**Background**

Survey and search crews map corridors, farmland and coast where there is no runway. Multicopters cover too little ground, and hand-launched aircraft need a clear landing strip. A small manufacturer wants an electric fixed-wing drone that takes off and lands vertically. It will build 40 a year, and crews will repair it in ordinary workshops.

**Goals**

- Fly for 90 minutes at about 80 km/h, with 120 km/h available against wind.
- Carry up to 8 kg at a take-off mass of no more than 25 kg, the limit of its operating class.
- Carry a stabilised day and thermal camera that can look all round and straight down.
- Be rigged by one person in 15 minutes with hand tools.

**Constraints**

- Assembled: span up to 3.3 m, length up to 2.3 m with rotors turning. Packed for a van: no piece over 1.8 m long or 1.3 m wide.
- Existing sensors bolt to four M4 threads on an 80 mm square; cargo carriers bolt to four M4 threads on 80 × 40 mm.
- The crews' ground equipment serves 44 V systems. Hover at full mass may draw 3.7 kW.
- The structure must stand a 3.8 g pull-up at 25 kg, and a landing at twice its weight on two of its feet.
- Take-off and landing in 30 km/h wind; rain and dust to IP54.
- A button on the outside and an independent radio link must each be able to stop every motor.
- Factory cost below €25,000 complete, with no more than €30,000 spent on tooling.

---

## What 25 kg asks of wing and rotors

Weight is 25 × 9.81 = 245 N. At 3.8 g the wing lifts 932 N, and 8 kg of cargo pulls 298 N. In hover each of four rotors carries 61 N; I design its mount for twice that, 123 N.

Wing area is 2 × (0.565 × 0.40 + 0.93 × 0.295) = 1.0 m². With a maximum lift coefficient of 1.3, stall comes at √(2 × 245 / (1.225 × 1.0 × 1.3)) = 17.5 m/s, or 63 km/h. That leaves a usable margin below 80 km/h within a 2.99 m span.

## Getting from hover to wing

| Layout | For | Against |
|---|---|---|
| Tail-sitter | No separate cruise drive | In 30 km/h wind the upright wing catches 42.5 Pa × 1.0 m² × 1.2 = 51 N, about 1 m up; camera and cargo turn through 90° |
| Tilting rotors | Saves the 0.54 kg cruise drive | Pivots, actuators and flexing power leads in the 123 N load path |
| Four fixed lift rotors and a pusher | No tilting joints; each propeller suits one task | Lift rotors are dead weight in cruise |

I take the third. Twin booms carry the lift rotors, 1,130 mm apart across and 1,200 mm fore and aft. The pusher leaves the nose free for the camera. An inverted V-tail ties the boom ends together and needs two moving surfaces, where a tailplane with two fins needs three.

Rotor diameter follows from the power limit. At 610 mm the ideal power is 61.3^1.5 / √(2 × 1.225 × 0.292) = 567 W per rotor. At 65% overall efficiency four take 3.5 kW. Rotors of 508 mm would take 4.2 kW. Larger ones would use up the gaps in plan behind and ahead of the rear rotors: 19 mm to the tail and 26 mm to the wing's trailing edge.

## Drives against demand

| Axis | Needs | Has |
|---|---|---|
| Lift rotor | 567 W / 0.76 / 419 rad/s = 1.8 N m in hover | 2.2 N m rated, 4 peak |
| Cruise propeller | 1,600 W / 838 rad/s = 1.9 N m at 70 N static thrust | 2 N m rated, 3 peak |
| Aileron | 681 Pa × 0.042 m² × 0.07 m × 0.3 = 0.6 N m at 120 km/h | 1.5 N m rated, 2.5 peak |
| Gimbal pan | 0.58 N of side wind on the arm at 80 km/h × 0.083 m = 0.05 N m; 0.11 N m at 120 km/h | 0.12 N m rated, 0.2 peak |
| Gimbal roll | 0.04 kg of tilt motor × 9.81 × 54 mm = 0.02 N m, and about 0.01 N m from the yoke's arch at 40° | 0.06 N m rated |
| Gimbal tilt | 0.35 kg × 9.81 × 5 mm out of balance = 0.02 N m | 0.06 N m rated |

The rotors and gimbal are direct drive. At 2,000 W a lift rotor pulls about 104 N, 1.7 times its share of the weight. Each control surface has a geared servo with equal 26 mm arms, so its pushrod sees up to 2.5 / 0.026 = 96 N in mid-travel, and 96 / cos 25° = 106 N at the end of the ruddervators' travel.

## One joint for boom and wing

The van limits decide where the aircraft parts. Splitting the wing over the booms gives a centre section 1.13 m wide, booms 1.57 m long and a tail 1.17 m wide. A one-piece wing would miss the length limit.

A 22 mm carbon joiner slides 124 mm into a sleeve. Each outer wing carries 230 N in the pull-up, so the joiner sees 230 × 0.359 = 83 N m at the end rib. Its section modulus is 561 mm³, which gives 147 MPa. An 8 mm pin 98 mm behind it sets incidence, and a sprung plunger rises into the pin's groove.

Two M5 screws hold each boom to the end rib, whether the outer wing is on or off. One front rotor at 123 N loads the front screw with 123 × 772 / 133 = 714 N, or 50 MPa in shear. The boom's 25 × 22 mm carbon spine takes 123 × 0.632 = 78 N m, or 127 MPa if the shell carries nothing.

## A skin that 40 aircraft can pay for

Carbon-epoxy sandwich would be lighter and stiffer, but every skin takes hours of lay-up. The cost aim decides for formed polycarbonate, 0.8 to 1 mm thick, lined in the wings with 24 kg/m³ foam that props it against buckling. This choice costs mass, more than the 25 kg limit leaves room for.

The main spar then carries the bending. It works hardest about 260 mm from the middle, where the outer wing puts 230 × 0.658 = 151 N m on it in the pull-up. A 2 mm web 47.4 mm deep with a 24 mm hole has a modulus of 652 mm³, so it sees 232 MPa without help from the skins. That is under half the yield of 7075-T6; 6061-T6 would have little left.

| Pieces | Material | Process and what it asks |
|---|---|---|
| Skins, hatch, boom shells | PC | Formed over one-sided tools; draft, trimmed edges |
| Ailerons, ruddervators | PC | Sawn from hollow profile; constant section |
| Frames, most ribs, trays, formers | Phenolic laminate | Laser; tabs and slots locate them |
| Main, rear and outer spars, longerons, end ribs | Aluminium 7075-T6 | Laser; flat parts |
| Boom hangers | Aluminium 7075-T6 | Milled from plate |
| Motor cradles | Aluminium 6061-T6 | Milled from plate |
| Legs | Aluminium 7075-T6 | Laser, then edges rounded on the mill |
| Leg collars and sockets | Aluminium 6063-T6 | Sawn from extrusions; constant section |
| Tail roots, servo mounts, camera ball | Resin | Printed; thin curved walls |
| Wing tips, pylons, pan arm | ASA | Filament printed |
| Joiners, sleeves, spines | Carbon fibre | Bought tube |

## Two places for payload

Eight kilograms in the nose, 370 mm ahead of the rotors' centre, would move the balance point 8 × 370 / 25 = 118 mm. The nose rails therefore take sensors up to 2 kg, which move it 30 mm. Heavier loads hang on rails 2.5 mm from the rotors' centre. At 3.8 g each threaded hole there takes 75 N, 20.5 mm from the rail's end: 1.54 N m, or 15 MPa.

The camera ball hangs on four silicone dampers. Pan turns endlessly through a slip ring. Roll covers ±40°, and tilt runs from 110° down to 30° up. Stops 5° beyond both ranges protect the leads.

## Feet on rough ground

Two feet at twice the aircraft's weight take 245 N each. With the foot raked 82 mm, the blade sees 20 N m at its knee. The 26 × 6 mm section there works at about 30 MPa, and the one through the two screw holes above it at about 42 MPa. This landing also loads the boom harder than a rotor does: 245 × 0.509 = 125 N m, or 203 MPa in the spine, and 245 × 649 / 133 = 1,196 N, or 84 MPa, on the front screw.

## Current, stopping and bought parts

Two 22.2 V, 44 Ah packs in series hold 1,950 Wh. A 44 V charger needs a series lead for them, which isn't in the model yet. All drives at full power on low packs draw (4 × 2,000 + 2,500) / 39.6 = 265 A for seconds. The main leads are 6 AWG, with a 250 A fuse between the packs. The motor branches have no fuses, because one blown fuse would drop the aircraft.

The outside button and the radio termination unit lie in series in the main switch's control, so either cuts all five motors. Wires run inside wings and booms and meet in sealed blind-mate plugs at each joint. Motors, controllers, servos, autopilot, radios, cameras and propellers are bought, the lift and cruise motors to IP54.

## Closing it up, and opening it again

Spars, frames and ribs slot together into a skeleton, which is lowered into the lower shell. The harness goes in, the upper shell closes it, and foam is poured. End ribs and hangers cure with boom and wing fitted, so that the holes line up. Servos come out through round bays in the lower skins; packs, power boards and autopilot come out through the hatch. How a workshop mends a cracked skin over foam has still to be worked out.

In the field the order is booms, outer wings, tail, gimbal, packs, hatch, propellers.

## Check against the brief

| Target | Verdict |
|---|---|
| 8 kg within 25 kg | **Missed.** The budget is 17.8 kg with gimbal; I estimate 20.4 kg as built, to be weighed. That leaves 5.4 kg with the gimbal off. 2.6 kg must go, plus the mass of the parachute below: 33 Ah packs would save 7 × 11 / 44 = 1.75 kg but leave just 1.5 h, and must still give 265 A; lighter, dearer skins and frames must find the rest, without carbon over the satellite antenna under the hatch |
| Assembled size | Met: 2.99 m span of 3.3 m allowed, 2.03 m over turning rotors of 2.3 m |
| Packed size | Met: 1.57 m longest of 1.8 m allowed, 1.17 m widest of 1.3 m |
| 90 minutes | To be tested. At a lift-to-drag ratio of 14, cruise takes 245 / 14 × 22.2 / 0.65 + 50 = 650 W. With 80% of the packs used and three minutes of hover: (1,560 − 185) Wh / 650 W = 2.1 h. 33 Ah packs would give (1,170 − 185) Wh / 650 W = 1.5 h, with no margin, so they must be flown before they are chosen |
| 80 and 120 km/h; 30 km/h wind | To be tested |
| 3.7 kW hover at 44 V | To be tested; about 3.5 kW with electronics, a thin margin |
| 3.8 g and hard landing | To be tested; the metal has margin, but the spines' 203 MPa has to be checked against their maker's strength, and the bonds are unproven |
| Camera view | Met: endless pan, tilt past straight down; legs and whip antennas cross the level view |
| Sensor and cargo threads | Met: four M4 on an 80 mm square in the nose, four on 80 × 40 mm amidships. The camera uses the nose threads, so the buyer must say whether a sensor has to fly with it; one that does, or is over 2 kg, needs an adapter to the cargo threads |
| IP54 | **Missed.** Wing joints, booms, tail and gimbal only shed and drain spray. Dust would enter the body through its 3 mm drain holes, its cable holes at gimbal and cruise motor, the gaps round the payload and cargo spacers, and the cargo threads when nothing hangs there. So EPDM rubber flaps cover the drains, sealant fills the cable holes and gaps, and four M4 screws with sealing washers close the empty threads. All must be tested in dust and spray, also whether shallow water opens the flaps. The 26 × 7 mm slots in the end ribs and the gaps round the wing plungers also let dust inward, and have no seals yet. The gimbal still needs seals that don't rub, as its pan motor has hardly any torque to spare; their shape and gap have to be worked out |
| Two ways to stop | Button met by the circuit: it opens the main switch, which feeds all five motors. The radio link does the same, but over 4G/5G; where cover is missing, the termination unit needs another radio |
| 15-minute rigging | To be tested; sixteen small hub screws are the slow part |
| Cost | Not costed; the aircraft must be priced against €25,000 and its tooling against €30,000 before release. Formed skins, laser-cut flat parts and bought tubes serve it; lighter skins and frames, seals and the parachute will add to it |

Other weak spots: losing one lift motor in hover loses the aircraft, and the unpowered gimbal rests on its roll stop. A fall from hover can kill, so a parachute must be added that stops all rotors and then fires when a lift motor fails or the radio link cuts the drives in flight; its size, place and anchors have to be worked out, its opening height tested and its mass saved elsewhere. Until it is fitted, and afterwards below that height, everyone must stay outside the circle in which the aircraft can fall.

The model that follows has no parachute, no gimbal or wing-joint seals and none of the mass savings, and all of these hold up its release.

design.py (build123d, millimetres) builds the pieces and their assembly, and ends with product, the parts list, where each made piece names the folder of its shop programs. Its other words: bodies: what moves as one, the first standing still; joins: how the copies of a body hold; joints: a tree, each at 0 in the pose drawn; loops: pins that close a linkage; cables: drawn only; order: each copy with the way it comes from, and how far; show: about six seconds of the product at work; carries: the load of its use; yearly: how many are made in a year; spec: the ratings, loads, sizes and flows of such a product; drives: what moves each axis; tools: tool points with their payload; balances: it walks, flies, swims or balances. Part 1 of 5:

FILE: design.py
"""Fixed-wing VTOL survey aircraft: four lift rotors on twin booms, a pusher, an inverted V-tail and a three-axis ball gimbal.

x runs along the span, y aft and z up. Heights of the airframe count from the booms' axis. Right and left are as seen from ahead: +x is the port side.
"""

import math
from functools import cache

from build123d import *


# ---------------------------------------------------------------- layout
AXIS_Z, BOOM_X, HALF_SPAN = 292, 565, 1495
ROTOR_Y, COLLAR_Y = 600, 395
GLUE, BUTT, PLAY = 0.05, 0.1, 0.2  # bond line; gap at a skin's sawn edge; play of a tab in its slot
WIDE_SLOT = 3  # the narrowest slot in a 4 thick plate; the tab lies against one side, and epoxy fills the rest

# ---------------------------------------------------------------- body and inner wing
SKIN, THIN_SKIN, LIP = 1.0, 0.8, 6  # the lip is the bonded land along the trailing edge
NOSE_Y, LENS_Z, NOSE_RISE = -813, -14.5, 2  # round the nose the skins part in a plane that rises aft


def parting(y):
    return LENS_Z + (y - NOSE_Y) * math.tan(math.radians(NOSE_RISE))


# x, leading y, trailing y, leading z, trailing z, rise, depth, bluntness above and below
FOREBODY = [(0, -820, 505, 9, 90.5, 47.5, -0.9, -0.8), (19, -803, 498, 9, 89.5, 48, -0.9, -0.8), (38, -750, 470, 8, 87, 48.5, -0.9, -0.75),
            (57, -672, 425, 6, 83, 49, -0.9, -0.65), (76, -572, 380, 1, 74, 49, -0.85, -0.5), (94, -455, 345, -4, 60.5, 43.5, -0.75, -0.3),
            (112, -335, 320, -8, 48, 33, -0.55, 0.3), (134, -228, 302, -11, 42, 23, -0.3, 2)]  # without the leading z
CENTRE = [*((*r[:3], parting(r[1]), *r[3:]) for r in FOREBODY), (165, -160, 291, 8, -13, 40.5, 16.5, -0.1, 6),
          (207, -126, 285, 12, -11, 40, 13.5, 0, 13), (258, -110, 280, 18, -5, 38.5, 12, 0, 18), (316, -98, 277, 24.5, 2, 37, 11.5, 0, 20),
          (378, -87, 273, 31.5, 9, 35.5, 11, 0, 20), (436, -77, 270, 38.5, 16, 34, 10.5, 0, 20), (486, -69, 267, 45, 24, 32.5, 10, 0, 20),
          (528, -62, 265, 47, 29.5, 31.5, 10, 0, 20), (BOOM_X, -57, 263, 47.5, 30.5, 31, 10, 0, 20)]
BODY = [(-r[0], *r[1:]) for r in CENTRE[:0:-1]] + CENTRE
BODY_END = 390
JOINT_Y = -310  # the nose is formed apart and bonded on over a frame
HATCH_X, HATCH_END, LEDGE, HATCH_R = 100, 300, 16, 15
GASKET, FREE_GASKET, STUD_SHOULDER, STUD_STOPS, STUD_HOLE = 2.1, 3, 4, (4.8, 4.4), 4.2  # side and end screws stop on their nuts with the foam squeezed by 30%
CROWN = 0.25  # the hatch stays this much thicker on its crown, where it is drawn least
SIDE_STUDS = [(s * (HATCH_X - 8.5), JOINT_Y + 11 + k * (HATCH_END - JOINT_Y - 22) / 5) for s in (1, -1) for k in range(6)]
STUDS = SIDE_STUDS + [(0, JOINT_Y + 11), (0, HATCH_END - 11)]
PITOT_Y, PITOT_Z, PITOT_D, PITOT_LENGTH = -798, 12, 4, 40
STATIC_PORT, STATIC_LENGTH = (62, -560), 10  # one flush port in each flank of the nose
SWITCH, SWITCH_HOLE = (-122, 68), 16  # the latching button that arms and stops the drives
WHIP, WHIP_LENGTH, WHIP_SLANT = (103, -150), 216, 31
STUB, STUB_SLANT, SMA_HOLE = (70, -250), 35, 6.5

# frames, spars and ribs: (front or inner face, thickness)
NOSE_FRAME, JOINT_FRAME, BATTERY_FRAME, BULKHEAD = (-430, 2), (JOINT_Y - 2, 4), (-40, 2), (BODY_END - 3, 3)
MAIN_SPAR, REAR_SPAR, COMPASS_FRAME = (43, 2), (183, 2), (-620, 2)
LONGERON, FRONT_TONGUE, REAR_TONGUE = (84.5, 1.5), (-22, 22), (-22, 44)  # its tongues pass through joint frame and main spar, between these heights
TRUSS, TRUSS_BAYS, TRUSS_BAR = (-300, -48, -32, 47), 3, 7  # the longeron's open web: fore, aft, bottom, top
CABLE_HOLE, NOSE_HOLE, BOOM_HOLE, WING_HOLE = 26, (-365, 0), (95, 22), (139, 22)  # grommets in the longeron
SIDE_WAY, SIDE_WAY_D = (99.5, 6), 14  # where the nose's cables run aft, outboard of the longerons
MAIN_WINDOW, MAIN_WINDOWS, REAR_WINDOW, REAR_WINDOW_AT, SIDE_HOLE, SIDE_HOLE_X = (64, 48, 18), [(40, 26), (-40, 26)], (116, 40, 18), (0, 32), 18, 102
ROOT_RIB, MID_RIB, SLEEVE_RIB, END_RIB = (148, 2), (294, 2), (436, 3), (BOOM_X - 10.4, 4)
BATTERY_TRAY, POWER_TRAY, AVIONICS_TRAY, REAR_TRAY = (-39, 2), (-30, 2), (-14, 2), (2, 2)  # (underside, thickness)
TRAY_X, REAR_TRAY_X, TAB, KEEL = LONGERON[0], 56, 20, (39, 2)
AUTOPILOT_AT, RADIOS_AT = (0, 114), [(-28, 216), (28, 216)]
PACK, PACK_Y, STRAPS, PACK_STOP, PACK_PLAY = (76, 240, 95), -166, (-226, -106), (60, 4.4, 4), 3
PACK_PLUG, PACK_PLUG_Y, PACK_PLUG_DEEP, PACK_POLES = (36, 20, 22), 100, 10, 22
CARGO_PITCH, CARGO_Z, CARGO_SPACER = 40, POWER_TRAY[0] - 5, 6  # the station for heavy loads lies under the centre of gravity
MAIN_SWITCH, MAIN_SWITCH_AT = (44, 40, 16), (0, 30)  # on the left longeron, which cools it
CRUISE_Z, CRUISE_PCD, CRUISE_BOLTS = 20, 30, [(s * 37, t * 8) for s in (1, -1) for t in (1, -1)]
LEAD_SLOT_X, LEAD_SLOT = -24, (16, 8)  # the cruise motor's leads pass beside its shaft
COOLER_Y, COOLER_BODY, COOLER_FLANGE, COOLER_BOLTS = 333, (32, 60, 16), (44, 86, 2), [(s * 14, t * 38.5) for s in (1, -1) for t in (1, -1)]  # cruise controller in the belly
COOLER_GASKET, FREE_COOLER_GASKET, COOLER_LEDGE, BELLY_DRAIN = 1, 1.5, 2.5, 3
POWER_BOARD, POWER_AT = (150, 64), (0, 1)
SUPPLY_BOARD, SUPPLY_AT, SERVO_BOARD_AT = (56, 124), (55, 114), (-55, 114)
BOARD_T, BOARD_R, BOARD_EDGE, STANDOFF, BATTERY_VOLTS = 2, 3, 5, 6, 44.4
POWER_PLUGS = {"plus": (0, -22), "minus": (27.5, -22), "right boom": (48, 21), "left boom": (-48, 21), "cruise": (-17, 21),
               "supply": (20, 26), "servos": (6, 26), "unswitched": (20, 13), "sense": (-63, 8)}
TERMINAL_PITCH, TERMINAL_HOLE, FEEDERS = 2.54, 1.45, ("right boom", "left boom", "cruise")  # the bolted terminals stand on squares of press-fit pins
POLE_PITCH, SUPPLY_INLET, SUPPLY_OUTLETS = 15, (-8, -50), [(22.5, -30 + 22 * k) for k in range(4)]

JOINER, JOINER_D, SLEEVE_D = (62, 48), 22, 25
PIN, PIN_D, PIN_GROOVE, LOCK_X = (160, 43), 8, (5, 4.3), BOOM_X - 31  # the groove's floor and width
LUG, NOTCH = 12.8, (29, 183)
BOOM_SCREWS, LATCH_SCREW = [(39, PIN[1]), (172, PIN[1])], (150.5, PIN[1])  # two M5 screws hold each boom to the end rib, with or without the outer wing
WEB_T, SLEEVE_WEB, JOINER_WEB = 8, 20, 18  # shear webs that bond sleeve and joiner to their spars: thickness, heights
BOOM_PLUG, PLUG_W, WING_PLUG = (104, 48), 12, (138, 45)

# ---------------------------------------------------------------- outer wing, in its chord plane
PANEL, DROOP, INCIDENCE, SEAM = 880, 1, 3, 0.6
WING_SKIN = {1: SKIN, -1: THIN_SKIN}  # the upper skin is in compression, the lower in tension
WING = [(0, 0, 320, 0, 0, 31, 10, 0, 20), (PANEL, 60, 320, 0, 0, 25, 9, 0, 20)]
TIP = HALF_SPAN - BOOM_X - SEAM - PANEL - BUTT
OUTER_SPAR, AILERON_SPAR = (101, 2), (243, 2)
WING_ROOT_RIB, JOINER_RIB, HINGE_RIB, TIP_RIB = (6.1, 4), (150, 3), (270.5, 3), (PANEL - 4, 4)
END_GAP = 0.5
AILERON_X = (sum(HINGE_RIB) + END_GAP, TIP_RIB[0] - END_GAP)
AILERON_HINGE, AILERON_R, AILERON_CHORD = (256, 5.7), 8.8, 70

# servo and linkage, measured from the hinge and the pushrod's plane; a parallelogram
ROD, ARM, BALL_W, HORN_T, SERVO_X, SERVO_RIB_T, HORN_TABS = 73, 26, 6, 3, 8, 2, (9, 27)
HORN_X, ARM_X = -(BALL_W + HORN_T) / 2, (BALL_W + HORN_T) / 2
SERVO_BODY, SERVO_BACK, SERVO_LUGS, SERVO_LUG_T = (36, 15, 32), 8, [(0, 21.2), (0, -21.2)], 2
BAY, BAY_D, BAY_WALL, BAY_FLOOR = (SERVO_X + SERVO_BODY[2] / 2, -ROD - SERVO_BACK), 50, 2, 1.6  # the servo comes out through a round bay in the lower skin
BAY_HALF, BAY_HOLES, COVER_TOP, COVER_SEAT = BAY_D / 2 + PLAY, (((ARM_X, 7.5 - ROD), 8), (BAY, BAY_D)), -8.6, -9.7
PROFILE_WALL, PLUG_T, HORN_HOLE, LINK_HOLE = 1.0, 4, 4.4, 3.1
HINGE_D, HINGE_PLAY, NOSE_TUBES = 3, 0.25, ((15, 14), (12, 11))

# ---------------------------------------------------------------- boom
# y from the motor, half width, height above and below the parting, fullness above and below
TUBE = (21, 27, 18, 2, 2.2)
POD_NOSE = [(-97, 0, 0, 0, 2, 2), (-97, 12, 9, 6, 2, 2), (-85, 26, 19, 12, 2.3, 2), (-62, 40, 27.5, 17, 3.2, 2.3), (-35, 47, 28.5, 18, 5, 2.6)]
POD_TAPER = [(0, 49, 28.5, 18, 6, 2.8), (35, 46, 28.5, 18, 5.5, 2.6), (75, 38, 28.5, 18, 4.5, 2.4), (112, 29, 28.5, 18, 3.4, 2.2), (148, *TUBE), (172, *TUBE)]
POD_TAIL = [(30, 47, 28.5, 18, 5.5, 2.6), (58, 39, 28.5, 18, 4.2, 2.4), (84, 28, 28, 18, 2.8, 2.2), (108, *TUBE), (128, *TUBE)]
BOOM_END, BOOM_SKIN, MOTOR_WELL, DRAFT = 876, 0.8, 84, 0.04
SPINE_D, SPINE_BORE, SPINE = 25, 22, (-640, BOOM_END - 84)
FORMERS, FORMER_T, WIRE_SLOT = (-COLLAR_Y - 12, -COLLAR_Y + 12, -180, 250, COLLAR_Y - 12, COLLAR_Y + 12, BOOM_END - 1.5), 3, (18, 6.5, 17.5)
PLATE_Z, PLATE_T, CRADLE_Y, CRADLE_X, CRADLE_T = 13, 3, 30, 17, 8
CONTROLLER, CONTROLLER_Y, CONTROLLER_BOLTS = (32, 56, 12), 78, [(11.5, 22), (-11.5, -22)]  # flush in a window of the boom, under the rotor's wash
MOTOR_D, MOTOR_H, MOTOR_BOLTS = 80, 28, [(s * 18, t * 13.5) for s in (1, -1) for t in (1, -1)]  # 4 x M4 on a 45 circle
HUB_D, HUB_H, HUB_CAP, HUB_PCD, PROP_R, PROP_CONE, PARKED = 36, 8, 3, 23, 305, 2, 17
SADDLE = [(-178, 0, 0, 0, 2, 2), (-178, 8, 24, 0, 2, 2), (-158, 17, 34, 0, 2.8, 2), (-128, 22, 41.5, 0, 3.8, 2), (-95, 23, 42, 0, 4.8, 2),
          (-70, 23, 42, 0, 5.3, 2), (-56, 23, 41, 0, 5.3, 2), (-44, 23, 34.5, 0, 5.3, 2), (-22, 23, 33.5, 0, 5.3, 2)]
PYLON_END, PYLON_TOP, FAIRING_WALL, FAIRING_FOOT = 235, (31.5, 28.6), 1.4, 7  # the foot follows the boom's flank, and is bonded to it
PYLON_LUGS, PYLON_LUG = (5, 205), (22, 2.5, 11)  # length, height off the flank, depth
SEAM_TAPE = (12, 0.4, 850)  # laps the seam between a boom's halves from inside
COLLAR_W, COLLAR_WALL, EAR_T, HOOK, LEG_BOLT, EAR_END = 40, 1.6, 3, 2, (7, -29), -36
LINER, SQUEEZED_LINER = 0.8, 0.7  # rubber tape under a collar
LEG_T, LEG_EDGE, LEG_CHORD, FOOT_CHORD, RAKE, SOCKET_T, SOCKET_Z = 6, 2, 26, 16, 82, 11, (-42, -19)
SPIGOT_D, SPIGOT_DEEP, SPIGOT_SHANK, SPIGOT_BOND, TAIL_LOCK_Y = 20, 80, 18, 20, BOOM_END - 19

# ---------------------------------------------------------------- tail
TAIL_Y, TAIL_SLOPE, APEX_R, TAIL_PITCH, TAIL_END = 925, 30, 200, 2.5, 515
TAIL_CHORD, TAIL_FIXED, RUDDER_HINGE, RUDDER_R = 197, 136, 145, 7.2
TAIL = [(x, THIN_SKIN, TAIL_CHORD, 0, 0, 11.2, 11.2, 0, 0) for x in (0, 1)]
TAIL_SPAR, TAIL_REAR_SPAR, TAIL_SPAR_END, TONGUE = (35, 1.5), (TAIL_FIXED - 1.5, 1.5), 83, 82
SPIGOT_TIP, SPAR_FOOT = 8, (-9, 8.5)  # the front spar's foot runs on into the root, where the spigot's tip passes through it: end, half depth
RUDDER = (80, 530)  # up the slope from the boom's axis
TAIL_RIBS = (130, 480)
TAIL_POD = [(BOOM_END, *TUBE, 0), (935, *TUBE, 0), (990, *TUBE, 0), (1050, 20, 24, 18, 2, 2.2, 1), (1095, 15, 14, 16, 2, 2, 4), (1123, 8, 7, 8, 2, 2, 8), (1123, 0, 0, 0, 2, 2, 8)]
PRINT_WALL = 1.4
TAIL_DRAIN_Y = 975  # rain that gets in through the rear spar runs down into the roots, and leaves under them

# ---------------------------------------------------------------- gimbal, from the ball's centre
GIMBAL_Y, GIMBAL_Z = -370, 127
PAYLOAD_SQUARE, RAIL, RAIL_Z, PAYLOAD_PLATE, PAYLOAD_SOCKET = 80, 10, -41.5, (106.5, 2), (12, 6.5)
DAMPERS = [(s * 56, t * 40) for s in (1, -1) for t in (1, -1)]
DAMPER_PLATE, CUP_D, CUP_H = (88, 2), 19, 15
BALL_R, BALL_FLAT, BALL_WALL, BALL_SPLIT = 59, 47.5, 2.2, -20
WINDOW_Z, FACE_Y, BRACKET_Y, BRACKET_BOSSES = 19.5, -45, 14, [(s * 24, t * 28) for s in (1, -1) for t in (1, -1)]
PILLARS, PILLAR_D, PILLAR_SEAT = [(s * 42, t * 20) for s in (1, -1) for t in (1, -1)], 8, 3  # the ball's front is screwed on from behind
CHEEK, CHEEK_R, CAP_T, ARCH_R, ARCH_W, YOKE_WALL, ROLL_Y = (50, 60), 27, 3.5, 76, 24, 2.5, 68
NECK_D, NECK, PAN_D, PAN_MOTOR, SMALL_D, SMALL_MOTOR = 54, (70, 84), 42, (6, 12), 35, (4, 8.2)  # motors: rotor and stator height
AIR_GAP, ROTOR_PCD, STATOR_PCD, CAP_PCD, PILOT = 0.3, 16, 26, 44, 1.9  # the pilot holes take 2.2 thread-forming screws
ROLL_RANGE, TILT_RANGE, OVERTRAVEL, FORK_W = (-40, 40), (-110, 30), 5, 22  # stops lie this far beyond each range, and keep the leads from winding up
ROLL_STOP, ROLL_STOP_Y = (18.5, 24.5, 26), 60  # a finger over the roll motor: heights of its underside, of its flanks' end and of its top; its tip
TILT_LUG_R, TILT_LUG_H, TILT_LUG_ARC, TILT_LUG_AT = (19.5, 26), 2, 16, -118  # lugs between ball and motor cheek; the ball's starts at this angle from y toward z

MIN, MAX = (Align.CENTER, Align.CENTER, Align.MIN), (Align.CENTER, Align.CENTER, Align.MAX)
SUB, CUT_TO = Mode.SUBTRACT, Mode.INTERSECT


# ================================================================ fair curves and lofts
def fair(rows, u):
    """The row at u on the fair curve that the rows steer; it starts and ends in the first and the last."""
    k = min(int(u), len(rows) - 2)
    t, b, c = u - k, rows[k], rows[k + 1]
    a = rows[k - 1] if k else [2 * p - q for p, q in zip(b, c)]
    d = rows[k + 2] if k + 2 < len(rows) else [2 * q - p for p, q in zip(b, c)]
    weights = ((1 - t) ** 3, 3 * t**3 - 6 * t * t + 4, 3 * (1 - t) ** 3 - 6 * (1 - t) ** 2 + 4, t**3)
    return [sum(w * v for w, v in zip(weights, column)) / 6 for column in zip(a, b, c, d)]


def foil(s, blunt):
    """Height of one side of an aerofoil at the share s of its chord, 1 at its crest."""
    def height(v):
        return math.sqrt(v / (1 + blunt * v)) * (1 - v)
    return height(min(max(s, 0), 1)) / height(2 / (3 + math.sqrt(9 + 8 * blunt)))


def solve(rising, value, low, high):
    for _ in range(40):
        middle = (low + high) / 2
        low, high = (middle, high) if rising(middle) < value else (low, middle)
    return low


def mould(rows, u, v, side):
    """A point on the inner face of the upper (1) or lower (-1) skin; v runs from the leading to the trailing edge."""
    x, y0, y1, z0, z1, rise, depth, above, below = fair(rows, u)
    s = v * v * (1.6 - 0.6 * v)
    return Vector(x, y0 + s * (y1 - y0), z0 + s * (z1 - z0) + (rise * foil(s, above) if side > 0 else -depth * foil(s, below)))


def normal(rows, u, v, side):
    across = mould(rows, min(u + 0.01, len(rows) - 1), v, side) - mould(rows, max(u - 0.01, 0), v, side)
    return across.cross(mould(rows, u, min(v + 1e-4, 1), side) - mould(rows, u, max(v - 1e-4, 0), side)).normalized() * side


def layer(rows, u, v, side, out):
    """That point on a layer that lies further out."""
    n = normal(rows, u, v, side)
    return mould(rows, u, v, side) + Vector(n.X * min(u, len(rows) - 1 - u, 1), n.Y, side) * out


def under(rows, x, y):
    """u and v of the skin over or under a point of the plan."""
    u = solve(lambda k: fair(rows, k)[0], x, 0, len(rows) - 1)
    y0, y1 = fair(rows, u)[1:3]
    return u, solve(lambda v: v * v * (1.6 - 0.6 * v), (y - y0) / (y1 - y0), 0, 1)


def roof(rows, x, y, side):
    return mould(rows, *under(rows, x, y), side).Z


def middle(rows, x, y):
    return (roof(rows, x, y, 1) + roof(rows, x, y, -1)) / 2


def seat(x, y, side, out=0.0):
    """A place on a layer of the body's skin, with z square to it and outward."""
    u, v = under(BODY, x, y)
    n, p = normal(BODY, u, v, side), mould(BODY, u, v, side)
    return Plane(p + n * n.dot(layer(BODY, u, v, side, out) - p), x_dir=Vector(1, 0, 0) - n * n.X, z_dir=n).location


def flattened(p, x):
    return Vector(x, p.Y, p.Z)


def curve(point, parts=6, n=4):
    """The smooth curve through point(0) to point(1), in equal stretches."""
    h = 1 / (parts * n)

    def way(v):
        a, b = max(v - 1e-3, 0), min(v + 1e-3, 1)
        return (point(b) - point(a)) * (h / (b - a))
    return [Edge.make_spline([point((a + k) * h) for k in range(n + 1)], [way(a * h), way((a + n) * h)], parameters=list(range(n + 1)), scale=False) for a in range(0, parts * n, n)]


def closed(*runs):
    """An outline through curves and corner points, with straight lines between them."""
    ends = [(r[0] @ 0, r[-1] @ 1) if isinstance(r, list) else (Vector(r), Vector(r)) for r in runs]
    edges = []
    for run, (_, a), (b, _) in zip(runs, ends, ends[1:] + ends[:1]):
        edges += (run if isinstance(run, list) else []) + ([Edge.make_line(a, b)] if (b - a).length > 1e-6 else [])
    return Wire(edges)


def lofted(*runs):
    """One solid through runs of sections, lofted in panels of five sections."""
    faces = [f for run in runs for k in range(0, len(run) - 1, 4) for f in Shell.make_loft(run[k:k + 5], ruled=len(run) == 2).faces()]
    return Solid(Shell(faces + [Face(runs[0][0]), Face(runs[-1][-1])])).fix()


def skin_section(rows, u, side, wall, rise=0):
    """A skin with its lip aft; the land at its leading edge rises aft by so many degrees."""
    up, end, tip = Vector(0, 0, side * wall), mould(rows, u, 1, side) + Vector(0, LIP, 0), layer(rows, u, 0, side, wall)
    land = tip - up + Vector(0, 0, (tip.Y - mould(rows, u, 0, side).Y) * math.tan(math.radians(rise)))
    return closed(curve(lambda v: layer(rows, u, v, side, wall)), end + up, end, curve(lambda v: mould(rows, u, 1 - v, side)), land)


def outer_section(rows, u, out, last=1.0):
    """The whole aerofoil at u, as far aft as v = last."""
    return closed(curve(lambda v: layer(rows, u, v * last, 1, out)), curve(lambda v: layer(rows, u, (1 - v) * last, -1, out)))


@cache
def body_skin(side):
    return lofted([skin_section(BODY, k / 2, side, SKIN, NOSE_RISE) for k in range(2 * len(BODY) - 1)])


def arch(y, half, high, full, mid=0.0, way=1):
    """One half of a boom's section, from rim to rim; full is 2 for an ellipse and 6 for nearly square."""
    def point(t):
        c, s = way * math.cos(math.pi * t), abs(math.sin(math.pi * t))
        r = (abs(c) ** full + s**full) ** (-1 / full)
        return Vector((half - DRAFT * abs(high) * r * s) * r * c, y, mid + high * r * s)
    return curve(point, 4, 6)


def oval(row, side=0, below=0.0):
    """A boom's section: its upper (1) or lower (-1) half, carried on past the parting by below, or both (0)."""
    y, half, up, down, above, beneath, mid = (*row, 0)[:7]
    if not side:
        return closed(arch(y, half, up, above, mid), arch(y, half, -down, beneath, mid, -1))
    top, foot = arch(y, half, up, above, mid) if side > 0 else arch(y, half, -down, beneath, mid), half + DRAFT * below
    return closed(top, (-foot, y, mid - side * below), (foot, y, mid - side * below)) if below else closed(top)


def inside(rows, wall):
    """The rows of the room inside a wall; where they close to a tip, the tip moves in."""
    tips = {r[0]: 1 if k == 0 else -1 for k, r in enumerate(rows) if not r[1]}
    return [(r[0] + wall * tips.get(r[0], 0), *(max(v - wall, 0) for v in r[1:4]), *r[4:]) for r in rows]


def ovals(rows, side=0, below=0.0):
    """Sections through the rows, two to a row; a tip ends in a small flat."""
    first, last = 0.12 * (not rows[0][1]), len(rows) - 1 - 0.12 * (not rows[-1][1])
    return [oval(fair(rows, min(max(k / 2, first), last)), side, below) for k in range(2 * len(rows) - 1)]


def boom_runs(side, wall=0.0, below=0.0, past=0.0):
    front = ovals(inside([(r[0] - ROTOR_Y, *r[1:]) for r in POD_NOSE + POD_TAPER], wall), side, below)
    rear = ovals(inside([(ROTOR_Y - r[0], *r[1:]) for r in POD_TAPER[::-1]] + [(ROTOR_Y + r[0], *r[1:]) for r in POD_TAIL], wall), side, below)
    return front, [front[-1], rear[0]], rear, [rear[-1], oval(inside([(BOOM_END + past, *TUBE)], wall)[0], side, below)]


def boom_face(wall=0.0):
    """The boom's straight section as a sketch; a negative wall lies outside it."""
    return Face(Plane.XZ.to_local_coords(oval(inside([(0, *TUBE)], wall)[0])))


def fitted(height, stations):
    """The outline of a plate that is bonded between two skins."""
    def edge(side):
        return [Edge.make_spline([(a, height(a, side) - side * GLUE * math.hypot(1, (height(a + 0.1, side) - height(a - 0.1, side)) / 0.2)) for a in stations[::side]])]
    return Face(closed(edge(1), edge(-1)))


def spread(a, b, n):
    """Stations from a to b that lie closer at the ends."""
    return [a + (b - a) * (0.3 * k / n + 0.35 * (1 - math.cos(math.pi * k / n))) for k in range(n + 1)]


def frame_face(rows, plate, stations):
    return fitted(lambda x, side: side * min(side * roof(rows, x, y, side) for y in (plate[0], sum(plate))), stations)


def rib_face(rows, plate, y0, y1):
    return fitted(lambda y, side: side * min(side * roof(rows, x, y, side) for x in (plate[0], sum(plate))), spread(y0, y1, 24))


def mid(plate):
    return plate[0] + plate[1] / 2


def corners(x, y):
    return [(s * x, t * y) for s in (1, -1) for t in (1, -1)]


def ring(pcd, count, first=0):
    return [(pcd / 2 * math.cos(math.radians(first + 360 * k / count)), pcd / 2 * math.sin(math.radians(first + 360 * k / count))) for k in range(count)]


def turned(*profile):
    """A solid of revolution about z from its (radius, z) outline."""
    with BuildPart() as part:
        with BuildSketch(Plane.XZ):
            Polygon(*profile, align=None)
        revolve(axis=Axis.Z)
    return part.part


# ================================================================ where the modules stand
def facing(at, way, x=None):
    return (Plane(at, x_dir=x, z_dir=way) if x else Plane(at, z_dir=way)).location


X, Y, Z = Vector(1, 0, 0), Vector(0, 1, 0), Vector(0, 0, 1)
AIR = Pos(0, 0, AXIS_Z)
BOOM = AIR * Pos(BOOM_X, 0, 0)
OUTER = BOOM * Pos(SEAM, CENTRE[-1][1], CENTRE[-1][3]) * Rot(0, DROOP, 0) * Rot(-INCIDENCE, 0, 0)
ARCH = AIR * Pos(0, TAIL_Y, 0) * Rot(TAIL_PITCH, 0, 0)
SLOPE = Pos(BOOM_X, 0, 0) * Rot(0, TAIL_SLOPE, 0)  # in the tail: x runs down the right panel to the boom's axis
GIMBAL = Pos(0, GIMBAL_Y, GIMBAL_Z)
AILERON_AT = Pos(sum(AILERON_X) / 2 - HORN_X, *AILERON_HINGE)
RUDDER_AT = Pos(-sum(RUDDER) / 2 - HORN_X, RUDDER_HINGE, 0)
SERVO_RIB = (AILERON_AT.position.X + BAY[0] + BAY_HALF + BAY_WALL, SERVO_RIB_T)


def in_wing(plate, y, z):
    """Where a line along x, at y and z of the inner wing, passes a rib of the outer wing."""
    p = (OUTER.inverse() * BOOM * Pos(SEAM + mid(plate), y, z)).position
    return p.Y, p.Z


# ================================================================ body and inner wing
def body_part(side, y0, y1):
    with BuildPart() as shell:
        add(body_skin(side))
        with Locations((0, (y0 + y1) / 2)):
            Box(3 * BOOM_X, y1 - y0 - 2 * BUTT, 400, mode=CUT_TO)
    return shell.part


def hatch_opening():
    with BuildSketch() as opening:
        with Locations((0, (JOINT_Y + HATCH_END) / 2)):
            RectangleRounded(2 * (HATCH_X - LEDGE), HATCH_END - JOINT_Y - 2 * LEDGE, HATCH_R)
    return opening.sketch


def hanger_notch(x0, x1, y0, y1):
    with BuildSketch() as notch:
        with Locations(((x0 + x1) / 2, (y0 + y1) / 2)):
            RectangleRounded(abs(x1 - x0), y1 - y0, 3.5)
    return notch.sketch


NOSE_TIP = Pos(0, NOSE_Y, LENS_Z) * Rot(NOSE_RISE, 0, 0)  # the nose's halves part in its x-y plane
STUD_SEATS, SWITCH_SEAT = [seat(x, y, 1) for x, y in STUDS], seat(*SWITCH, 1)
AERIAL_SEATS = [seat(s * x, y, -1, SKIN + GLUE) for x, y in (WHIP, STUB) for s in (1, -1)]
LOCK_HOLES, LOCK_HOLE = [(s * LOCK_X, PIN[0]) for s in (1, -1)], 10
STATIC_SEATS = [seat(s * STATIC_PORT[0], STATIC_PORT[1], 1, SKIN) for s in (1, -1)]
NOTCHES = [(s * sum(END_RIB), s * (BOOM_X + 10), *NOTCH) for s in (1, -1)]
PAYLOAD_BOLTS, SPACER_D, PAYLOAD_CABLE = corners(PAYLOAD_SQUARE / 2, PAYLOAD_SQUARE / 2), 9, 16
CARGO_Y = (sum(BATTERY_FRAME) + MAIN_SPAR[0]) / 2
CARGO_BOLTS = [(x, CARGO_Y + y) for x, y in corners(PAYLOAD_SQUARE / 2, CARGO_PITCH / 2)]
COOLER_SEAT, NOSE_DRAIN = seat(0, COOLER_Y, -1, SKIN), seat(0, JOINT_FRAME[0] - 12, -1)
DRAIN_SEATS = [seat(x, sum(wall) + 5, -1) for x, wall in ((0, JOINT_FRAME), (0, BATTERY_FRAME), (0, MAIN_SPAR), (0, REAR_SPAR))]  # the belly falls forward, so each bay drains behind its front wall
BEZEL_HOLE, BEZEL_SEAT = 8, NOSE_TIP.inverse() * facing((0, NOSE_Y, LENS_Z), Y)


def make_upper_shell():
    with BuildPart() as shell:
        add(body_part(1, JOINT_Y, BODY_END))
        extrude(hatch_opening(), 200, both=True, mode=SUB)
        with Locations(*STUD_SEATS):
            Cylinder(STUD_HOLE / 2, 10, mode=SUB)
        with Locations(SWITCH_SEAT):
            Cylinder(SWITCH_HOLE / 2, 10, mode=SUB)
    return shell.part


def cooler_window():
    with BuildSketch() as window:
        with Locations((0, COOLER_Y)):
            RectangleRounded(COOLER_FLANGE[0] + 1.5, COOLER_FLANGE[1] + 1, 4.5)
    return window.sketch


def make_lower_shell():
    with BuildPart() as shell:
        add(body_part(-1, JOINT_Y, BODY_END))
        for notch in NOTCHES:
            extrude(hanger_notch(*notch), 100, both=True, mode=SUB)
        with Locations(*AERIAL_SEATS):
            Cylinder(SMA_HOLE / 2, 10, mode=SUB)  # SMA bulkhead
        extrude(cooler_window(), 100, both=True, mode=SUB)
        with Locations(*DRAIN_SEATS):
            Cylinder(BELLY_DRAIN / 2, 10, mode=SUB)
        with Locations(*LOCK_HOLES):
            Cylinder(LOCK_HOLE / 2, 200, mode=SUB)
        with Locations(*CARGO_BOLTS):
            Cylinder(SPACER_D / 2 + PLAY, 200, mode=SUB)
    return shell.part


def make_upper_nose():
    with BuildPart() as shell:
        add(NOSE_TIP.inverse() * body_part(1, NOSE_Y, JOINT_Y))
        with Locations(NOSE_TIP.inverse() * facing((0, NOSE_Y, PITOT_Z), Y)):
            Cylinder((PITOT_D + PLAY) / 2, 60, align=MIN, mode=SUB)
        with Locations(*[NOSE_TIP.inverse() * port for port in STATIC_SEATS]):
            Cylinder((PITOT_D + PLAY) / 2, 10, mode=SUB)
    return shell.part


def make_lower_nose():
    with BuildPart() as shell:
        add(NOSE_TIP.inverse() * body_part(-1, NOSE_Y, JOINT_Y))
        with Locations(NOSE_TIP.inverse() * Pos(0, GIMBAL_Y)):
            Cylinder(PAYLOAD_CABLE / 2, 200, mode=SUB)
            with Locations(*PAYLOAD_BOLTS):
                Cylinder(SPACER_D / 2 + PLAY, 200, mode=SUB)
        with Locations(BEZEL_SEAT):
            Cylinder(BEZEL_HOLE / 2, 12, mode=SUB)
        with Locations(NOSE_TIP.inverse() * NOSE_DRAIN):
            Cylinder(BELLY_DRAIN / 2, 10, mode=SUB)
    return shell.part


HATCH_STATIONS, HATCH_RUN = [len(CENTRE) - 1 + k / 2 for k in range(-12, 13)], (0.04, 0.995)


def hatch_curve(u, out, way=1, x=None):
    a, b = HATCH_RUN[::way]

    def point(v):
        p = layer(BODY, u, a + (b - a) * v, 1, out)
        return flattened(p, x) if x else p
    return curve(point)


def hatch_layer(inner, outer):
    ends = [(HATCH_STATIONS[0], -HATCH_X - 25), (HATCH_STATIONS[-1], HATCH_X + 25)]
    sections = [closed(hatch_curve(u, outer, 1, x), hatch_curve(u, inner, -1, x)) for u, x in (ends[0], *((u, None) for u in HATCH_STATIONS), ends[1])]
    with BuildPart() as cover:
        add(lofted(sections[:2], sections[1:-1], sections[-2:]))
        with Locations((0, (JOINT_Y + HATCH_END) / 2)):
            Box(2 * HATCH_X, HATCH_END - JOINT_Y, 400, mode=CUT_TO)
        with Locations(*STUD_SEATS):
            Cylinder(STUD_HOLE / 2, 12, mode=SUB)
    return cover.part


def make_hatch():
    return hatch_layer(SKIN + GASKET, 2 * SKIN + GASKET)


def make_hatch_gasket():
    with BuildPart() as gasket:
        add(hatch_layer(SKIN + GASKET - FREE_GASKET, SKIN + GASKET))
        extrude(hatch_opening(), 200, both=True, mode=SUB)
    return gasket.part


def tab_slot(height, tab):
    """A slot for a tab that lies against its side at the origin, and spans x."""
    with BuildSketch() as slot:
        with Locations((0, -PLAY / 2)):
            Rectangle(tab + PLAY, height, align=(Align.CENTER, Align.MIN))
    return slot.sketch


def tab_slots(tray, height=None):
    """The two slots in a frame that take a tray's tabs."""
    with BuildSketch() as slots:
        with Locations((TAB, tray[0]), (-TAB, tray[0])):
            add(tab_slot(height or tray[1] + PLAY, TAB))
    return slots.sketch


RAIL_ENDS, CARGO_ENDS = ([(s * PAYLOAD_SQUARE / 2, z) for s in (1, -1)] for z in (RAIL_Z, CARGO_Z))
END_TAB, FRAME_TAB = (-TAB / 2, TAB / 2), (0, TAB)  # heights of the longerons' end tabs, and of the battery frame's tabs in them


def longeron_slots(heights, width=LONGERON[1] + PLAY):
    with BuildSketch() as slots:
        with Locations(*[(s * (LONGERON[0] + (width - PLAY) / 2), sum(heights) / 2) for s in (1, -1)]):
            Rectangle(width, heights[1] - heights[0] + PLAY)
    return slots.sketch


def make_longeron():
    """A girder from the nose frame to the rear spar: it hands the weight of packs and payload to both spars, and carries the hatch's ledge."""
    fore, aft, bottom, top = TRUSS
    step = (aft - fore) / TRUSS_BAYS
    with BuildPart() as longeron:
        with BuildSketch():
            add(rib_face(BODY, LONGERON, sum(JOINT_FRAME), MAIN_SPAR[0]))
            Polygon((sum(NOSE_FRAME), FRONT_TONGUE[0]), (fore, FRONT_TONGUE[0]), (fore, FRONT_TONGUE[1]), (sum(NOSE_FRAME), FRONT_TONGUE[1]), align=None)
            Polygon((0, REAR_TONGUE[0]), (REAR_SPAR[0], REAR_TONGUE[0]), (REAR_SPAR[0], REAR_TONGUE[1] - 10), (REAR_SPAR[0] - 28, REAR_TONGUE[1]), (0, REAR_TONGUE[1]), align=None)
            for wall, way in ((NOSE_FRAME, 1), (REAR_SPAR, -1)):
                with Locations((mid(wall) + way, 0)):
                    Rectangle(wall[1] + 2, TAB)
            with BuildSketch(mode=SUB):  # the diagonals pull under weight
                for k in range(TRUSS_BAYS):
                    y0, y1, lean = fore + k * step + TRUSS_BAR / 2, fore + (k + 1) * step - TRUSS_BAR / 2, 0.7 * TRUSS_BAR
                    Polygon((y0, bottom + lean), (y1 - lean, top), (y0, top), align=None)
                    Polygon((y0 + lean, bottom), (y1, bottom), (y1, top - lean), align=None)
                fillet(vertices(), 3)
            with Locations((CARGO_Y, -7)):
                SlotOverall(56, 26, mode=SUB)
            with Locations((BOOM_HOLE[0], -6), (WING_HOLE[0] + 10, -6)):
                SlotOverall(44, 16, mode=SUB)
            with Locations(NOSE_HOLE, BOOM_HOLE, WING_HOLE, (NOSE_HOLE[0] - 38, NOSE_HOLE[1])):
                Circle(CABLE_HOLE / 2, mode=SUB)
            with Locations((mid(BATTERY_FRAME), sum(FRAME_TAB) / 2)):
                Rectangle(BATTERY_FRAME[1] + PLAY, TAB + PLAY, mode=SUB)
            with Locations((STUB[1], roof(BODY, LONGERON[0], STUB[1], -1))):
                Circle(7, mode=SUB)  # for the stub antenna's lead
        extrude(amount=LONGERON[1] / 2, both=True)
    return longeron.part


def make_compass_frame():
    """Steadies the nose, and holds the compass half a metre ahead of the motors' feeders."""
    with BuildPart() as frame:
        with BuildSketch():
            add(frame_face(BODY, COMPASS_FRAME, spread(-60, 60, 32)))
            with Locations((0, 12)):
                RectangleRounded(84, 54, 24, mode=SUB)
        extrude(amount=COMPASS_FRAME[1] / 2, both=True)
    return frame.part


def make_nose_frame():
    with BuildPart() as frame:
        with BuildSketch():
            add(frame_face(BODY, NOSE_FRAME, spread(-91, 91, 40)))
            with Locations((0, 2)):
                RectangleRounded(130, 56, 22, mode=SUB)
            with Locations(*RAIL_ENDS):
                Circle(4.5 / 2, mode=SUB)
            add(longeron_slots(END_TAB), mode=SUB)
        extrude(amount=NOSE_FRAME[1] / 2, both=True)
    return frame.part


def make_joint_frame():
    with BuildPart() as frame:
        with BuildSketch():
            add(frame_face(BODY, JOINT_FRAME, spread(-112, 112, 48)))
            with Locations((0, 16)):
                RectangleRounded(156, 84, 34, mode=SUB)
            with Locations(*RAIL_ENDS):
                Circle(4.5 / 2, mode=SUB)
            add(tab_slots(BATTERY_TRAY, WIDE_SLOT), mode=SUB)
            add(longeron_slots(FRONT_TONGUE, WIDE_SLOT), mode=SUB)
            with Locations(*[(s * SIDE_WAY[0], SIDE_WAY[1]) for s in (1, -1)]):
                Circle(SIDE_WAY_D / 2, mode=SUB)
        extrude(amount=JOINT_FRAME[1] / 2, both=True)
    return frame.part


def make_battery_frame():
    with BuildPart() as frame:
        with BuildSketch():
            add(frame_face(BODY, BATTERY_FRAME, spread(-LONGERON[0], LONGERON[0], 32)))
            with Locations((0, 48)):  # cut down, so that the packs' leads lift out with their plugs
                Rectangle(200, 60, align=(Align.CENTER, Align.MIN), mode=SUB)
            with Locations((0, 48)):
                RectangleRounded(36, 38, 4)
            with Locations((0, sum(FRAME_TAB) / 2)):
                Rectangle(2 * sum(LONGERON), TAB)
            with Locations((38, 10), (-38, 10)):
                RectangleRounded(64, 48, 16, mode=SUB)
            with Locations(*CARGO_ENDS):
                Circle(4.5 / 2, mode=SUB)
            add(tab_slots(BATTERY_TRAY), mode=SUB)
            add(tab_slots(POWER_TRAY), mode=SUB)
        extrude(amount=BATTERY_FRAME[1] / 2, both=True)
    return frame.part


def make_motor_bulkhead():
    with BuildPart() as frame:
        with BuildSketch():
            add(frame_face(BODY, BULKHEAD, spread(-64, 64, 28)))
            with Locations((0, CRUISE_Z)):
                Circle(7, mode=SUB)
                with Locations((LEAD_SLOT_X, 0)):
                    SlotOverall(*LEAD_SLOT, rotation=90, mode=SUB)
                with Locations(*CRUISE_BOLTS):
                    Circle(4.5 / 2, mode=SUB)
            add(tab_slots(REAR_TRAY), mode=SUB)
        extrude(amount=BULKHEAD[1] / 2, both=True)
    return frame.part


SPAR_STATIONS = [x for x in (fair(BODY, k / 3)[0] for k in range(3 * len(BODY) - 2)) if abs(x) < END_RIB[0] - 5]
RIB_TAB = 8


def spar_face(spar, *trays):
    """A centre spar, which is also a frame of the body: slots for ribs and trays, and a tab at each end."""
    with BuildSketch() as web:
        add(frame_face(BODY, spar, [-END_RIB[0], *SPAR_STATIONS, END_RIB[0]]))
        for s in (1, -1):
            with Locations((s * (mid(END_RIB) - 1), middle(BODY, mid(END_RIB), mid(spar)))):
                Rectangle(END_RIB[1] + 2, RIB_TAB)
            for rib in (ROOT_RIB, MID_RIB, SLEEVE_RIB):
                with Locations((s * mid(rib), middle(BODY, mid(rib), mid(spar)))):
                    Rectangle(rib[1] + PLAY, RIB_TAB + PLAY, mode=SUB)
        for tray in trays:
            add(tab_slots(tray), mode=SUB)
    return web.sketch


def along_spar(spar, *stations):
    return [(s * x, middle(BODY, x, mid(spar))) for s in (1, -1) for x in stations]


def make_main_spar():
    with BuildPart() as spar:
        with BuildSketch():
            add(spar_face(MAIN_SPAR, POWER_TRAY, AVIONICS_TRAY))
            with Locations(*MAIN_WINDOWS):
                RectangleRounded(*MAIN_WINDOW, mode=SUB)
            with Locations(*along_spar(MAIN_SPAR, SIDE_HOLE_X)):
                Circle(SIDE_HOLE / 2, mode=SUB)
            with Locations(*along_spar(MAIN_SPAR, 190, 225, 260, 330, 365, 400), (58, -17), (-58, -17)):
                Circle(12, mode=SUB)
            with Locations(*CARGO_ENDS):
                Circle(4.5 / 2, mode=SUB)
            add(longeron_slots(REAR_TONGUE), mode=SUB)
        extrude(amount=MAIN_SPAR[1] / 2, both=True)
    return spar.part


def make_rear_spar():
    with BuildPart() as spar:
        with BuildSketch():
            add(spar_face(REAR_SPAR, AVIONICS_TRAY, REAR_TRAY))
            with Locations(REAR_WINDOW_AT):
                RectangleRounded(*REAR_WINDOW, mode=SUB)
            with Locations(*along_spar(REAR_SPAR, 103)):
                Circle(10, mode=SUB)
            add(longeron_slots(END_TAB), mode=SUB)
            with Locations(*along_spar(REAR_SPAR, 125, *range(172, 280, 26), *range(316, 420, 25), *range(460, 540, 25))):
                Circle(6, mode=SUB)
        extrude(amount=REAR_SPAR[1] / 2, both=True)
    return spar.part


def inner_rib(rib, window):
    with BuildPart() as part:
        with BuildSketch():
            add(rib_face(BODY, rib, sum(MAIN_SPAR), REAR_SPAR[0]))
            for spar, way in ((MAIN_SPAR, 1), (REAR_SPAR, -1)):
                with Locations((mid(spar) + way, middle(BODY, mid(rib), mid(spar)))):
                    Rectangle(spar[1] + 2, RIB_TAB)
            with Locations((window[0], middle(BODY, mid(rib), window[0]))):
                SlotOverall(*window[1:], rotation=-5, mode=SUB)
            if rib is SLEEVE_RIB:
                with Locations(JOINER):
                    Circle((SLEEVE_D + PLAY) / 2, mode=SUB)
        extrude(amount=rib[1] / 2, both=True)
    return part.part


def make_root_rib():
    return inner_rib(ROOT_RIB, (108, 100, 26))


def make_mid_rib():
    return inner_rib(MID_RIB, (108, 100, 22))


def make_sleeve_rib():
    return inner_rib(SLEEVE_RIB, (122, 66, 18))


PLUG_FACE = (12, 8)


def make_end_rib():
    with BuildPart() as rib:
        with BuildSketch():
            add(rib_face(BODY, END_RIB, -54, 238))
            for spar in (MAIN_SPAR, REAR_SPAR):
                with Locations((spar[0], middle(BODY, mid(END_RIB), mid(spar)))):
                    add(tab_slot(WIDE_SLOT, RIB_TAB), rotation=-90, mode=SUB)
            with Locations(JOINER):
                Circle((SLEEVE_D + PLAY) / 2, mode=SUB)
            with Locations(PIN):
                Circle(PIN_D / 2, mode=SUB)
            for centre, d in zip((*BOOM_SCREWS, LATCH_SCREW), (5, 5.5, 4)):  # M5, clear, M4
                with Locations(centre):
                    Circle(d / 2, mode=SUB)
            with Locations(BOOM_PLUG):
                SlotOverall(30, 9, mode=SUB)
            with Locations(WING_PLUG):
                Rectangle(PLUG_FACE[0] + PLAY, PLUG_FACE[1] + PLAY, mode=SUB)
            with Locations((-3, 54)):
                SlotOverall(66, 24, mode=SUB)  # the foam is poured in here
            with Locations((197, middle(BODY, mid(END_RIB), 197))):
                SlotOverall(26, 7, rotation=-7, mode=SUB)
        extrude(amount=END_RIB[1] / 2, both=True)
    return rib.part


def tray_face(front, rear, half):
    """A tray between two frames, with two tabs into each."""
    with BuildSketch() as tray:
        with Locations((0, (sum(front) + rear[0]) / 2)):
            Rectangle(2 * half, rear[0] - sum(front))
        with Locations(*[(s * TAB, (front[0] + sum(rear)) / 2) for s in (1, -1)]):
            Rectangle(TAB, sum(rear) - front[0])
    return tray.sketch


def board_holes(board, at=(0, 0)):
    return [(at[0] + x, at[1] + y) for x, y in corners(board[0] / 2 - BOARD_EDGE, board[1] / 2 - BOARD_EDGE)]


STRAP = (25, 1.5)


def make_battery_tray():
    with BuildPart() as tray:
        with BuildSketch():
            add(tray_face(JOINT_FRAME, BATTERY_FRAME, TRAY_X))
            with Locations(*[(s * (PACK[0] + 1.5), y) for s in (1, -1) for y in STRAPS]):
                Rectangle(3.5, STRAP[0] + 2, mode=SUB)
            with Locations(*[(x, y) for x, _ in RAIL_ENDS for y in (sum(JOINT_FRAME), BATTERY_FRAME[0])]):
                Rectangle(9, 11, mode=SUB)
            for x, width in ((0, 56), (58, 24), (-58, 24)):
                with Locations((x, PACK_Y)), GridLocations(0, 60, 1, 4):
                    RectangleRounded(width, 44, 8, mode=SUB)
        extrude(amount=BATTERY_TRAY[1])
    return tray.part


def make_pack_stop():
    with BuildPart() as stop:
        with BuildSketch():
            RectangleRounded(*PACK_STOP[:2], 2)
        extrude(amount=PACK_STOP[2])
    return stop.part


def make_keel():
    """Carries the battery tray on the belly; the straps pass through its notches."""
    with BuildPart() as keel:
        with BuildSketch():
            add(rib_face(BODY, KEEL, sum(JOINT_FRAME) + 8, BATTERY_FRAME[0]))
            with Locations((PACK_Y, BATTERY_TRAY[0])):
                Rectangle(400, 200, align=(Align.CENTER, Align.MIN), mode=SUB)
            with Locations(*[(y, BATTERY_TRAY[0]) for y in STRAPS]):
                Rectangle(STRAP[0] + 2, 4, mode=SUB)
        extrude(amount=KEEL[1] / 2, both=True)
    return keel.part


def make_power_tray():
    with BuildPart() as tray:
        with BuildSketch():
            add(tray_face(BATTERY_FRAME, MAIN_SPAR, TRAY_X))
            with Locations(POWER_AT):
                RectangleRounded(110, 44, 12, mode=SUB)
            with Locations(*board_holes(POWER_BOARD, POWER_AT)):
                Circle(3.4 / 2, mode=SUB)
        extrude(amount=POWER_TRAY[1])
    return tray.part


def make_avionics_tray():
    with BuildPart() as tray:
        with BuildSketch():
            add(tray_face(MAIN_SPAR, REAR_SPAR, TRAY_X))
            with Locations(SUPPLY_AT, SERVO_BOARD_AT):
                RectangleRounded(36, 100, 10, mode=SUB)
            with Locations(AUTOPILOT_AT):
                RectangleRounded(28, 70, 10, mode=SUB)
            with Locations(*board_holes(SUPPLY_BOARD, SUPPLY_AT), *board_holes(SUPPLY_BOARD, SERVO_BOARD_AT)):
                Circle(3.4 / 2, mode=SUB)
        extrude(amount=AVIONICS_TRAY[1])
    return tray.part


def make_rear_tray():
    with BuildPart() as tray:
        with BuildSketch():
            add(tray_face(REAR_SPAR, BULKHEAD, REAR_TRAY_X))
            with Locations((0, COOLER_Y)):
                RectangleRounded(76, 84, 12, mode=SUB)
            with Locations(*RADIOS_AT):
                RectangleRounded(36, 32, 8, mode=SUB)
        extrude(amount=REAR_TRAY[1])
    return tray.part


COOLER_REBATE = COOLER_FLANGE[2] + COOLER_GASKET


def make_controller_frame():
    """Bonded inside the belly; the cruise controller is screwed into its rebate from outside. z points out of the skin's outer face."""
    def section(u):
        belly = curve(lambda v: mould(BODY, u, 0.85 + 0.13 * v, -1) + Z * GLUE, 1, 8)
        return closed(belly, belly[0] @ 1 + Z * 20, belly[0] @ 0 + Z * 20)
    with BuildPart() as frame:
        add(COOLER_SEAT.inverse() * lofted([section(len(CENTRE) - 1 + k / 2) for k in range(-4, 5)]))
        with BuildSketch():
            RectangleRounded(COOLER_FLANGE[0] + 13, COOLER_FLANGE[1] + 13, 10)
            RectangleRounded(COOLER_BODY[0] + 1, COOLER_BODY[1] + 1, 3.5, mode=SUB)
            with Locations(*COOLER_BOLTS):
                Circle(3.4 / 2, mode=SUB)
        extrude(amount=-COOLER_REBATE - COOLER_LEDGE, mode=CUT_TO)
        with BuildSketch():
            RectangleRounded(COOLER_FLANGE[0] + 1, COOLER_FLANGE[1] + 1, 4.5)
        extrude(amount=-COOLER_REBATE, mode=SUB)
    return frame.part

LATCH, LATCH_Y = (26.6, 32, 18), 2  # along the pin, fore and aft, high; its middle lies so far behind the pin
LATCH_PLUNGER, LATCH_THREAD = LOCK_X - END_RIB[0], (10, 12)  # depth of thread and of drilling for the boom's screw
LATCH_CLEAR, LATCH_TAPPED = LATCH_SCREW[0] - PIN[0], BOOM_SCREWS[1][0] - PIN[0]


def make_latch_block():
    """The incidence pin's H8 bush, screwed to the end rib at x = 0; the plunger that locks the wing goes in from either side."""
    with BuildPart() as block:
        with Locations((-LATCH[0] / 2, LATCH_Y)):
            Box(*LATCH)
        for y, d, depth in ((0, PIN_D, LATCH[0]), (LATCH_CLEAR, 4.5, LATCH[0]), (LATCH_TAPPED, 5, LATCH_THREAD[0]), (LATCH_TAPPED, 4.2, LATCH_THREAD[1])):
            with Locations(facing((0, y, 0), X)):
                Cylinder(d / 2, depth, align=MAX, mode=SUB)
        with Locations((LATCH_PLUNGER, 0)):
            Cylinder(6 / 2, LATCH[2], mode=SUB)
    return block.part


# length, height, distance from the spar to the tube's axis, radius of the groove
SLEEVE_SEAT = (END_RIB[0] - sum(SLEEVE_RIB) - PLAY, SLEEVE_WEB, JOINER[0] - sum(MAIN_SPAR), SLEEVE_D / 2 + GLUE)
JOINER_MIDDLE = (sum(WING_ROOT_RIB), JOINER_RIB[0] - sum(WING_ROOT_RIB))
JOINER_SEAT = (JOINER_MIDDLE[1] - 3 * PLAY, JOINER_WEB, in_wing(JOINER_MIDDLE, *JOINER)[0] - sum(OUTER_SPAR), JOINER_D / 2 + GLUE)


def shear_web(length, height, axis, r):
    """Its flat back, at z = 0, is bonded to a spar and its groove to a tube, over their whole length."""
    with BuildPart() as web:
        Box(length, height, WEB_T, align=MIN)
        with Locations((0, 0, axis)):
            Cylinder(r, length, rotation=(0, 90, 0), mode=SUB)
    return web.part


def make_sleeve_web():
    return shear_web(*SLEEVE_SEAT)


def make_joiner_web():
    return shear_web(*JOINER_SEAT)


RAIL_LENGTH, CARGO_LENGTH, RAIL_HOLE = JOINT_FRAME[0] - sum(NOSE_FRAME), MAIN_SPAR[0] - sum(BATTERY_FRAME), (11, 14)  # depth of thread and of drilling


def rail(length, pitch):
    with BuildPart() as bar:
        Box(RAIL, length, RAIL)
        with Locations(*[(0, s * pitch / 2) for s in (1, -1)]):
            Cylinder(2, RAIL, mode=SUB)
        for s in (1, -1):
            with Locations(facing((0, s * length / 2, 0), Y * s)):
                Cylinder(2, RAIL_HOLE[0], align=MAX, mode=SUB)
                Cylinder(3.3 / 2, RAIL_HOLE[1], align=MAX, mode=SUB)
    return bar.part


def make_payload_rail():
    return rail(RAIL_LENGTH, PAYLOAD_SQUARE)  # sensor face: 4 x M4 on an 80 square


def make_cargo_rail():
    return rail(CARGO_LENGTH, CARGO_PITCH)  # cargo face: 4 x M4 on 80 x 40


SPACER_H = AXIS_Z + RAIL_Z - RAIL / 2 - GIMBAL_Z - sum(PAYLOAD_PLATE)
BEZEL = [(3, -3), (BEZEL_HOLE / 2 - PLAY, -3), (BEZEL_HOLE / 2 - PLAY, 0), (9, 0), (9, 4), (8, 5), (6.4, 5), (6.4, 1.5), (3, 1.5)]


def make_camera_bezel():
    return turned(*BEZEL)


def make_cruise_plate():
    with BuildPart() as plate:
        with BuildSketch():
            RectangleRounded(88, 36, 10)
            Circle(7.5, mode=SUB)
            with Locations((LEAD_SLOT_X, 0)):
                SlotOverall(LEAD_SLOT[0] + 2, LEAD_SLOT[1] + 2, rotation=90, mode=SUB)  # wider than the bulkhead's slot, so that the leads touch no metal
            with Locations(*CRUISE_BOLTS):
                Circle(4.5 / 2, mode=SUB)
        extrude(amount=-PLATE_T)
        with Locations(*ring(CRUISE_PCD, 4, 45)):
            CounterSinkHole(4.5 / 2, 9 / 2, counter_sink_angle=90)  # cruise motor: 4 x M4 on a 30 circle
    return plate.part


SPINNER_R, SPINNER_H, SPINNER_BASE, SPINNER_TIP, SPINNER_HOLE, SPINNER_BAR = 14, 34, 9, 3, (15, 19), (3, 25)


def make_spinner():
    """The cruise propeller's M8 nut, tightened with a bar through its cross hole."""
    with BuildPart() as spinner:
        with BuildSketch(Plane.XZ):
            with BuildLine():
                Polyline((0, SPINNER_H), (0, 0), (SPINNER_R, 0), (SPINNER_R, SPINNER_BASE))
                TangentArc((SPINNER_R, SPINNER_BASE), (SPINNER_TIP, SPINNER_H), tangent=(0, 1))
                Line((SPINNER_TIP, SPINNER_H), (0, SPINNER_H))
            make_face()
        revolve(axis=Axis.Z)
        Cylinder(4, SPINNER_HOLE[0], align=MIN, mode=SUB)
        Cylinder(6.8 / 2, SPINNER_HOLE[1], align=MIN, mode=SUB)
        with Locations((0, 0, SPINNER_BAR[1])):
            Cylinder(SPINNER_BAR[0] / 2, 2 * SPINNER_R, rotation=(0, 90, 0), mode=SUB)
    return spinner.part


def bare_board(size):
    with BuildPart() as board:
        with BuildSketch():
            RectangleRounded(*size, BOARD_R)
            with Locations(*board_holes(size)):
                Circle(3.2 / 2, mode=SUB)
        extrude(amount=BOARD_T)
    return board.part


# name, pole, place and rows of pins
TERMINALS = [("plus", 1, POWER_PLUGS["plus"], 6), ("minus", -1, POWER_PLUGS["minus"], 6), ("unswitched", 1, POWER_PLUGS["unswitched"], 2),
             *((name, pole, (POWER_PLUGS[name][0] + pole * POLE_PITCH / 2, POWER_PLUGS[name][1]), 5) for name in FEEDERS for pole in (1, -1))]


def make_power_board():
    with BuildPart() as board:
        add(bare_board(POWER_BOARD))
        with BuildSketch():
            for _, _, place, rows in TERMINALS:
                with Locations(place), GridLocations(TERMINAL_PITCH, TERMINAL_PITCH, rows, rows):
                    Circle(TERMINAL_HOLE / 2)
        extrude(amount=BOARD_T, mode=SUB)
    return board.part


def make_supply_board():
    return bare_board(SUPPLY_BOARD)


def make_servo_board():
    return bare_board(SUPPLY_BOARD)


# ================================================================ outer wing
AILERON_CUT = (sum(HINGE_RIB), TIP_RIB[0], sum(AILERON_SPAR) + 1, 400)
ROOT_NOTCH = (-10, WING_ROOT_RIB[0], *(y - CENTRE[-1][1] for y in NOTCH))
WING_BAY_HOLES = [((AILERON_AT.position.X + x, AILERON_HINGE[0] + y), d) for (x, y), d in BAY_HOLES]


def aileron_cut():
    """The bay for the aileron; the cutter runs into each corner."""
    x0, x1, y0, y1 = AILERON_CUT
    with BuildSketch() as bay:
        with Locations(((x0 + x1) / 2, (y0 + y1) / 2)):
            RectangleRounded(x1 - x0, y1 - y0, 1.6)
    return bay.sketch


def wing_skin(side, hand):
    with BuildPart() as skin:
        add(lofted([skin_section(WING, u, side, WING_SKIN[side]) for u in (0, 1)]))
        extrude(aileron_cut(), 50, both=True, mode=SUB)
        if side < 0:
            extrude(hanger_notch(*ROOT_NOTCH), 50, both=True, mode=SUB)
            for centre, d in WING_BAY_HOLES:
                with Locations(centre):
                    Cylinder(d / 2, 50, mode=SUB)
        if hand < 0:
            mirror(about=Plane.YZ, mode=Mode.REPLACE)
    return skin.part


def make_right_upper_skin():
    return wing_skin(1, 1)


def make_right_lower_skin():
    return wing_skin(-1, 1)


def make_left_upper_skin():
    return wing_skin(1, -1)


def make_left_lower_skin():
    return wing_skin(-1, -1)


def wing_slot(rib, spar):
    return mid(rib), middle(WING, mid(rib), mid(spar))
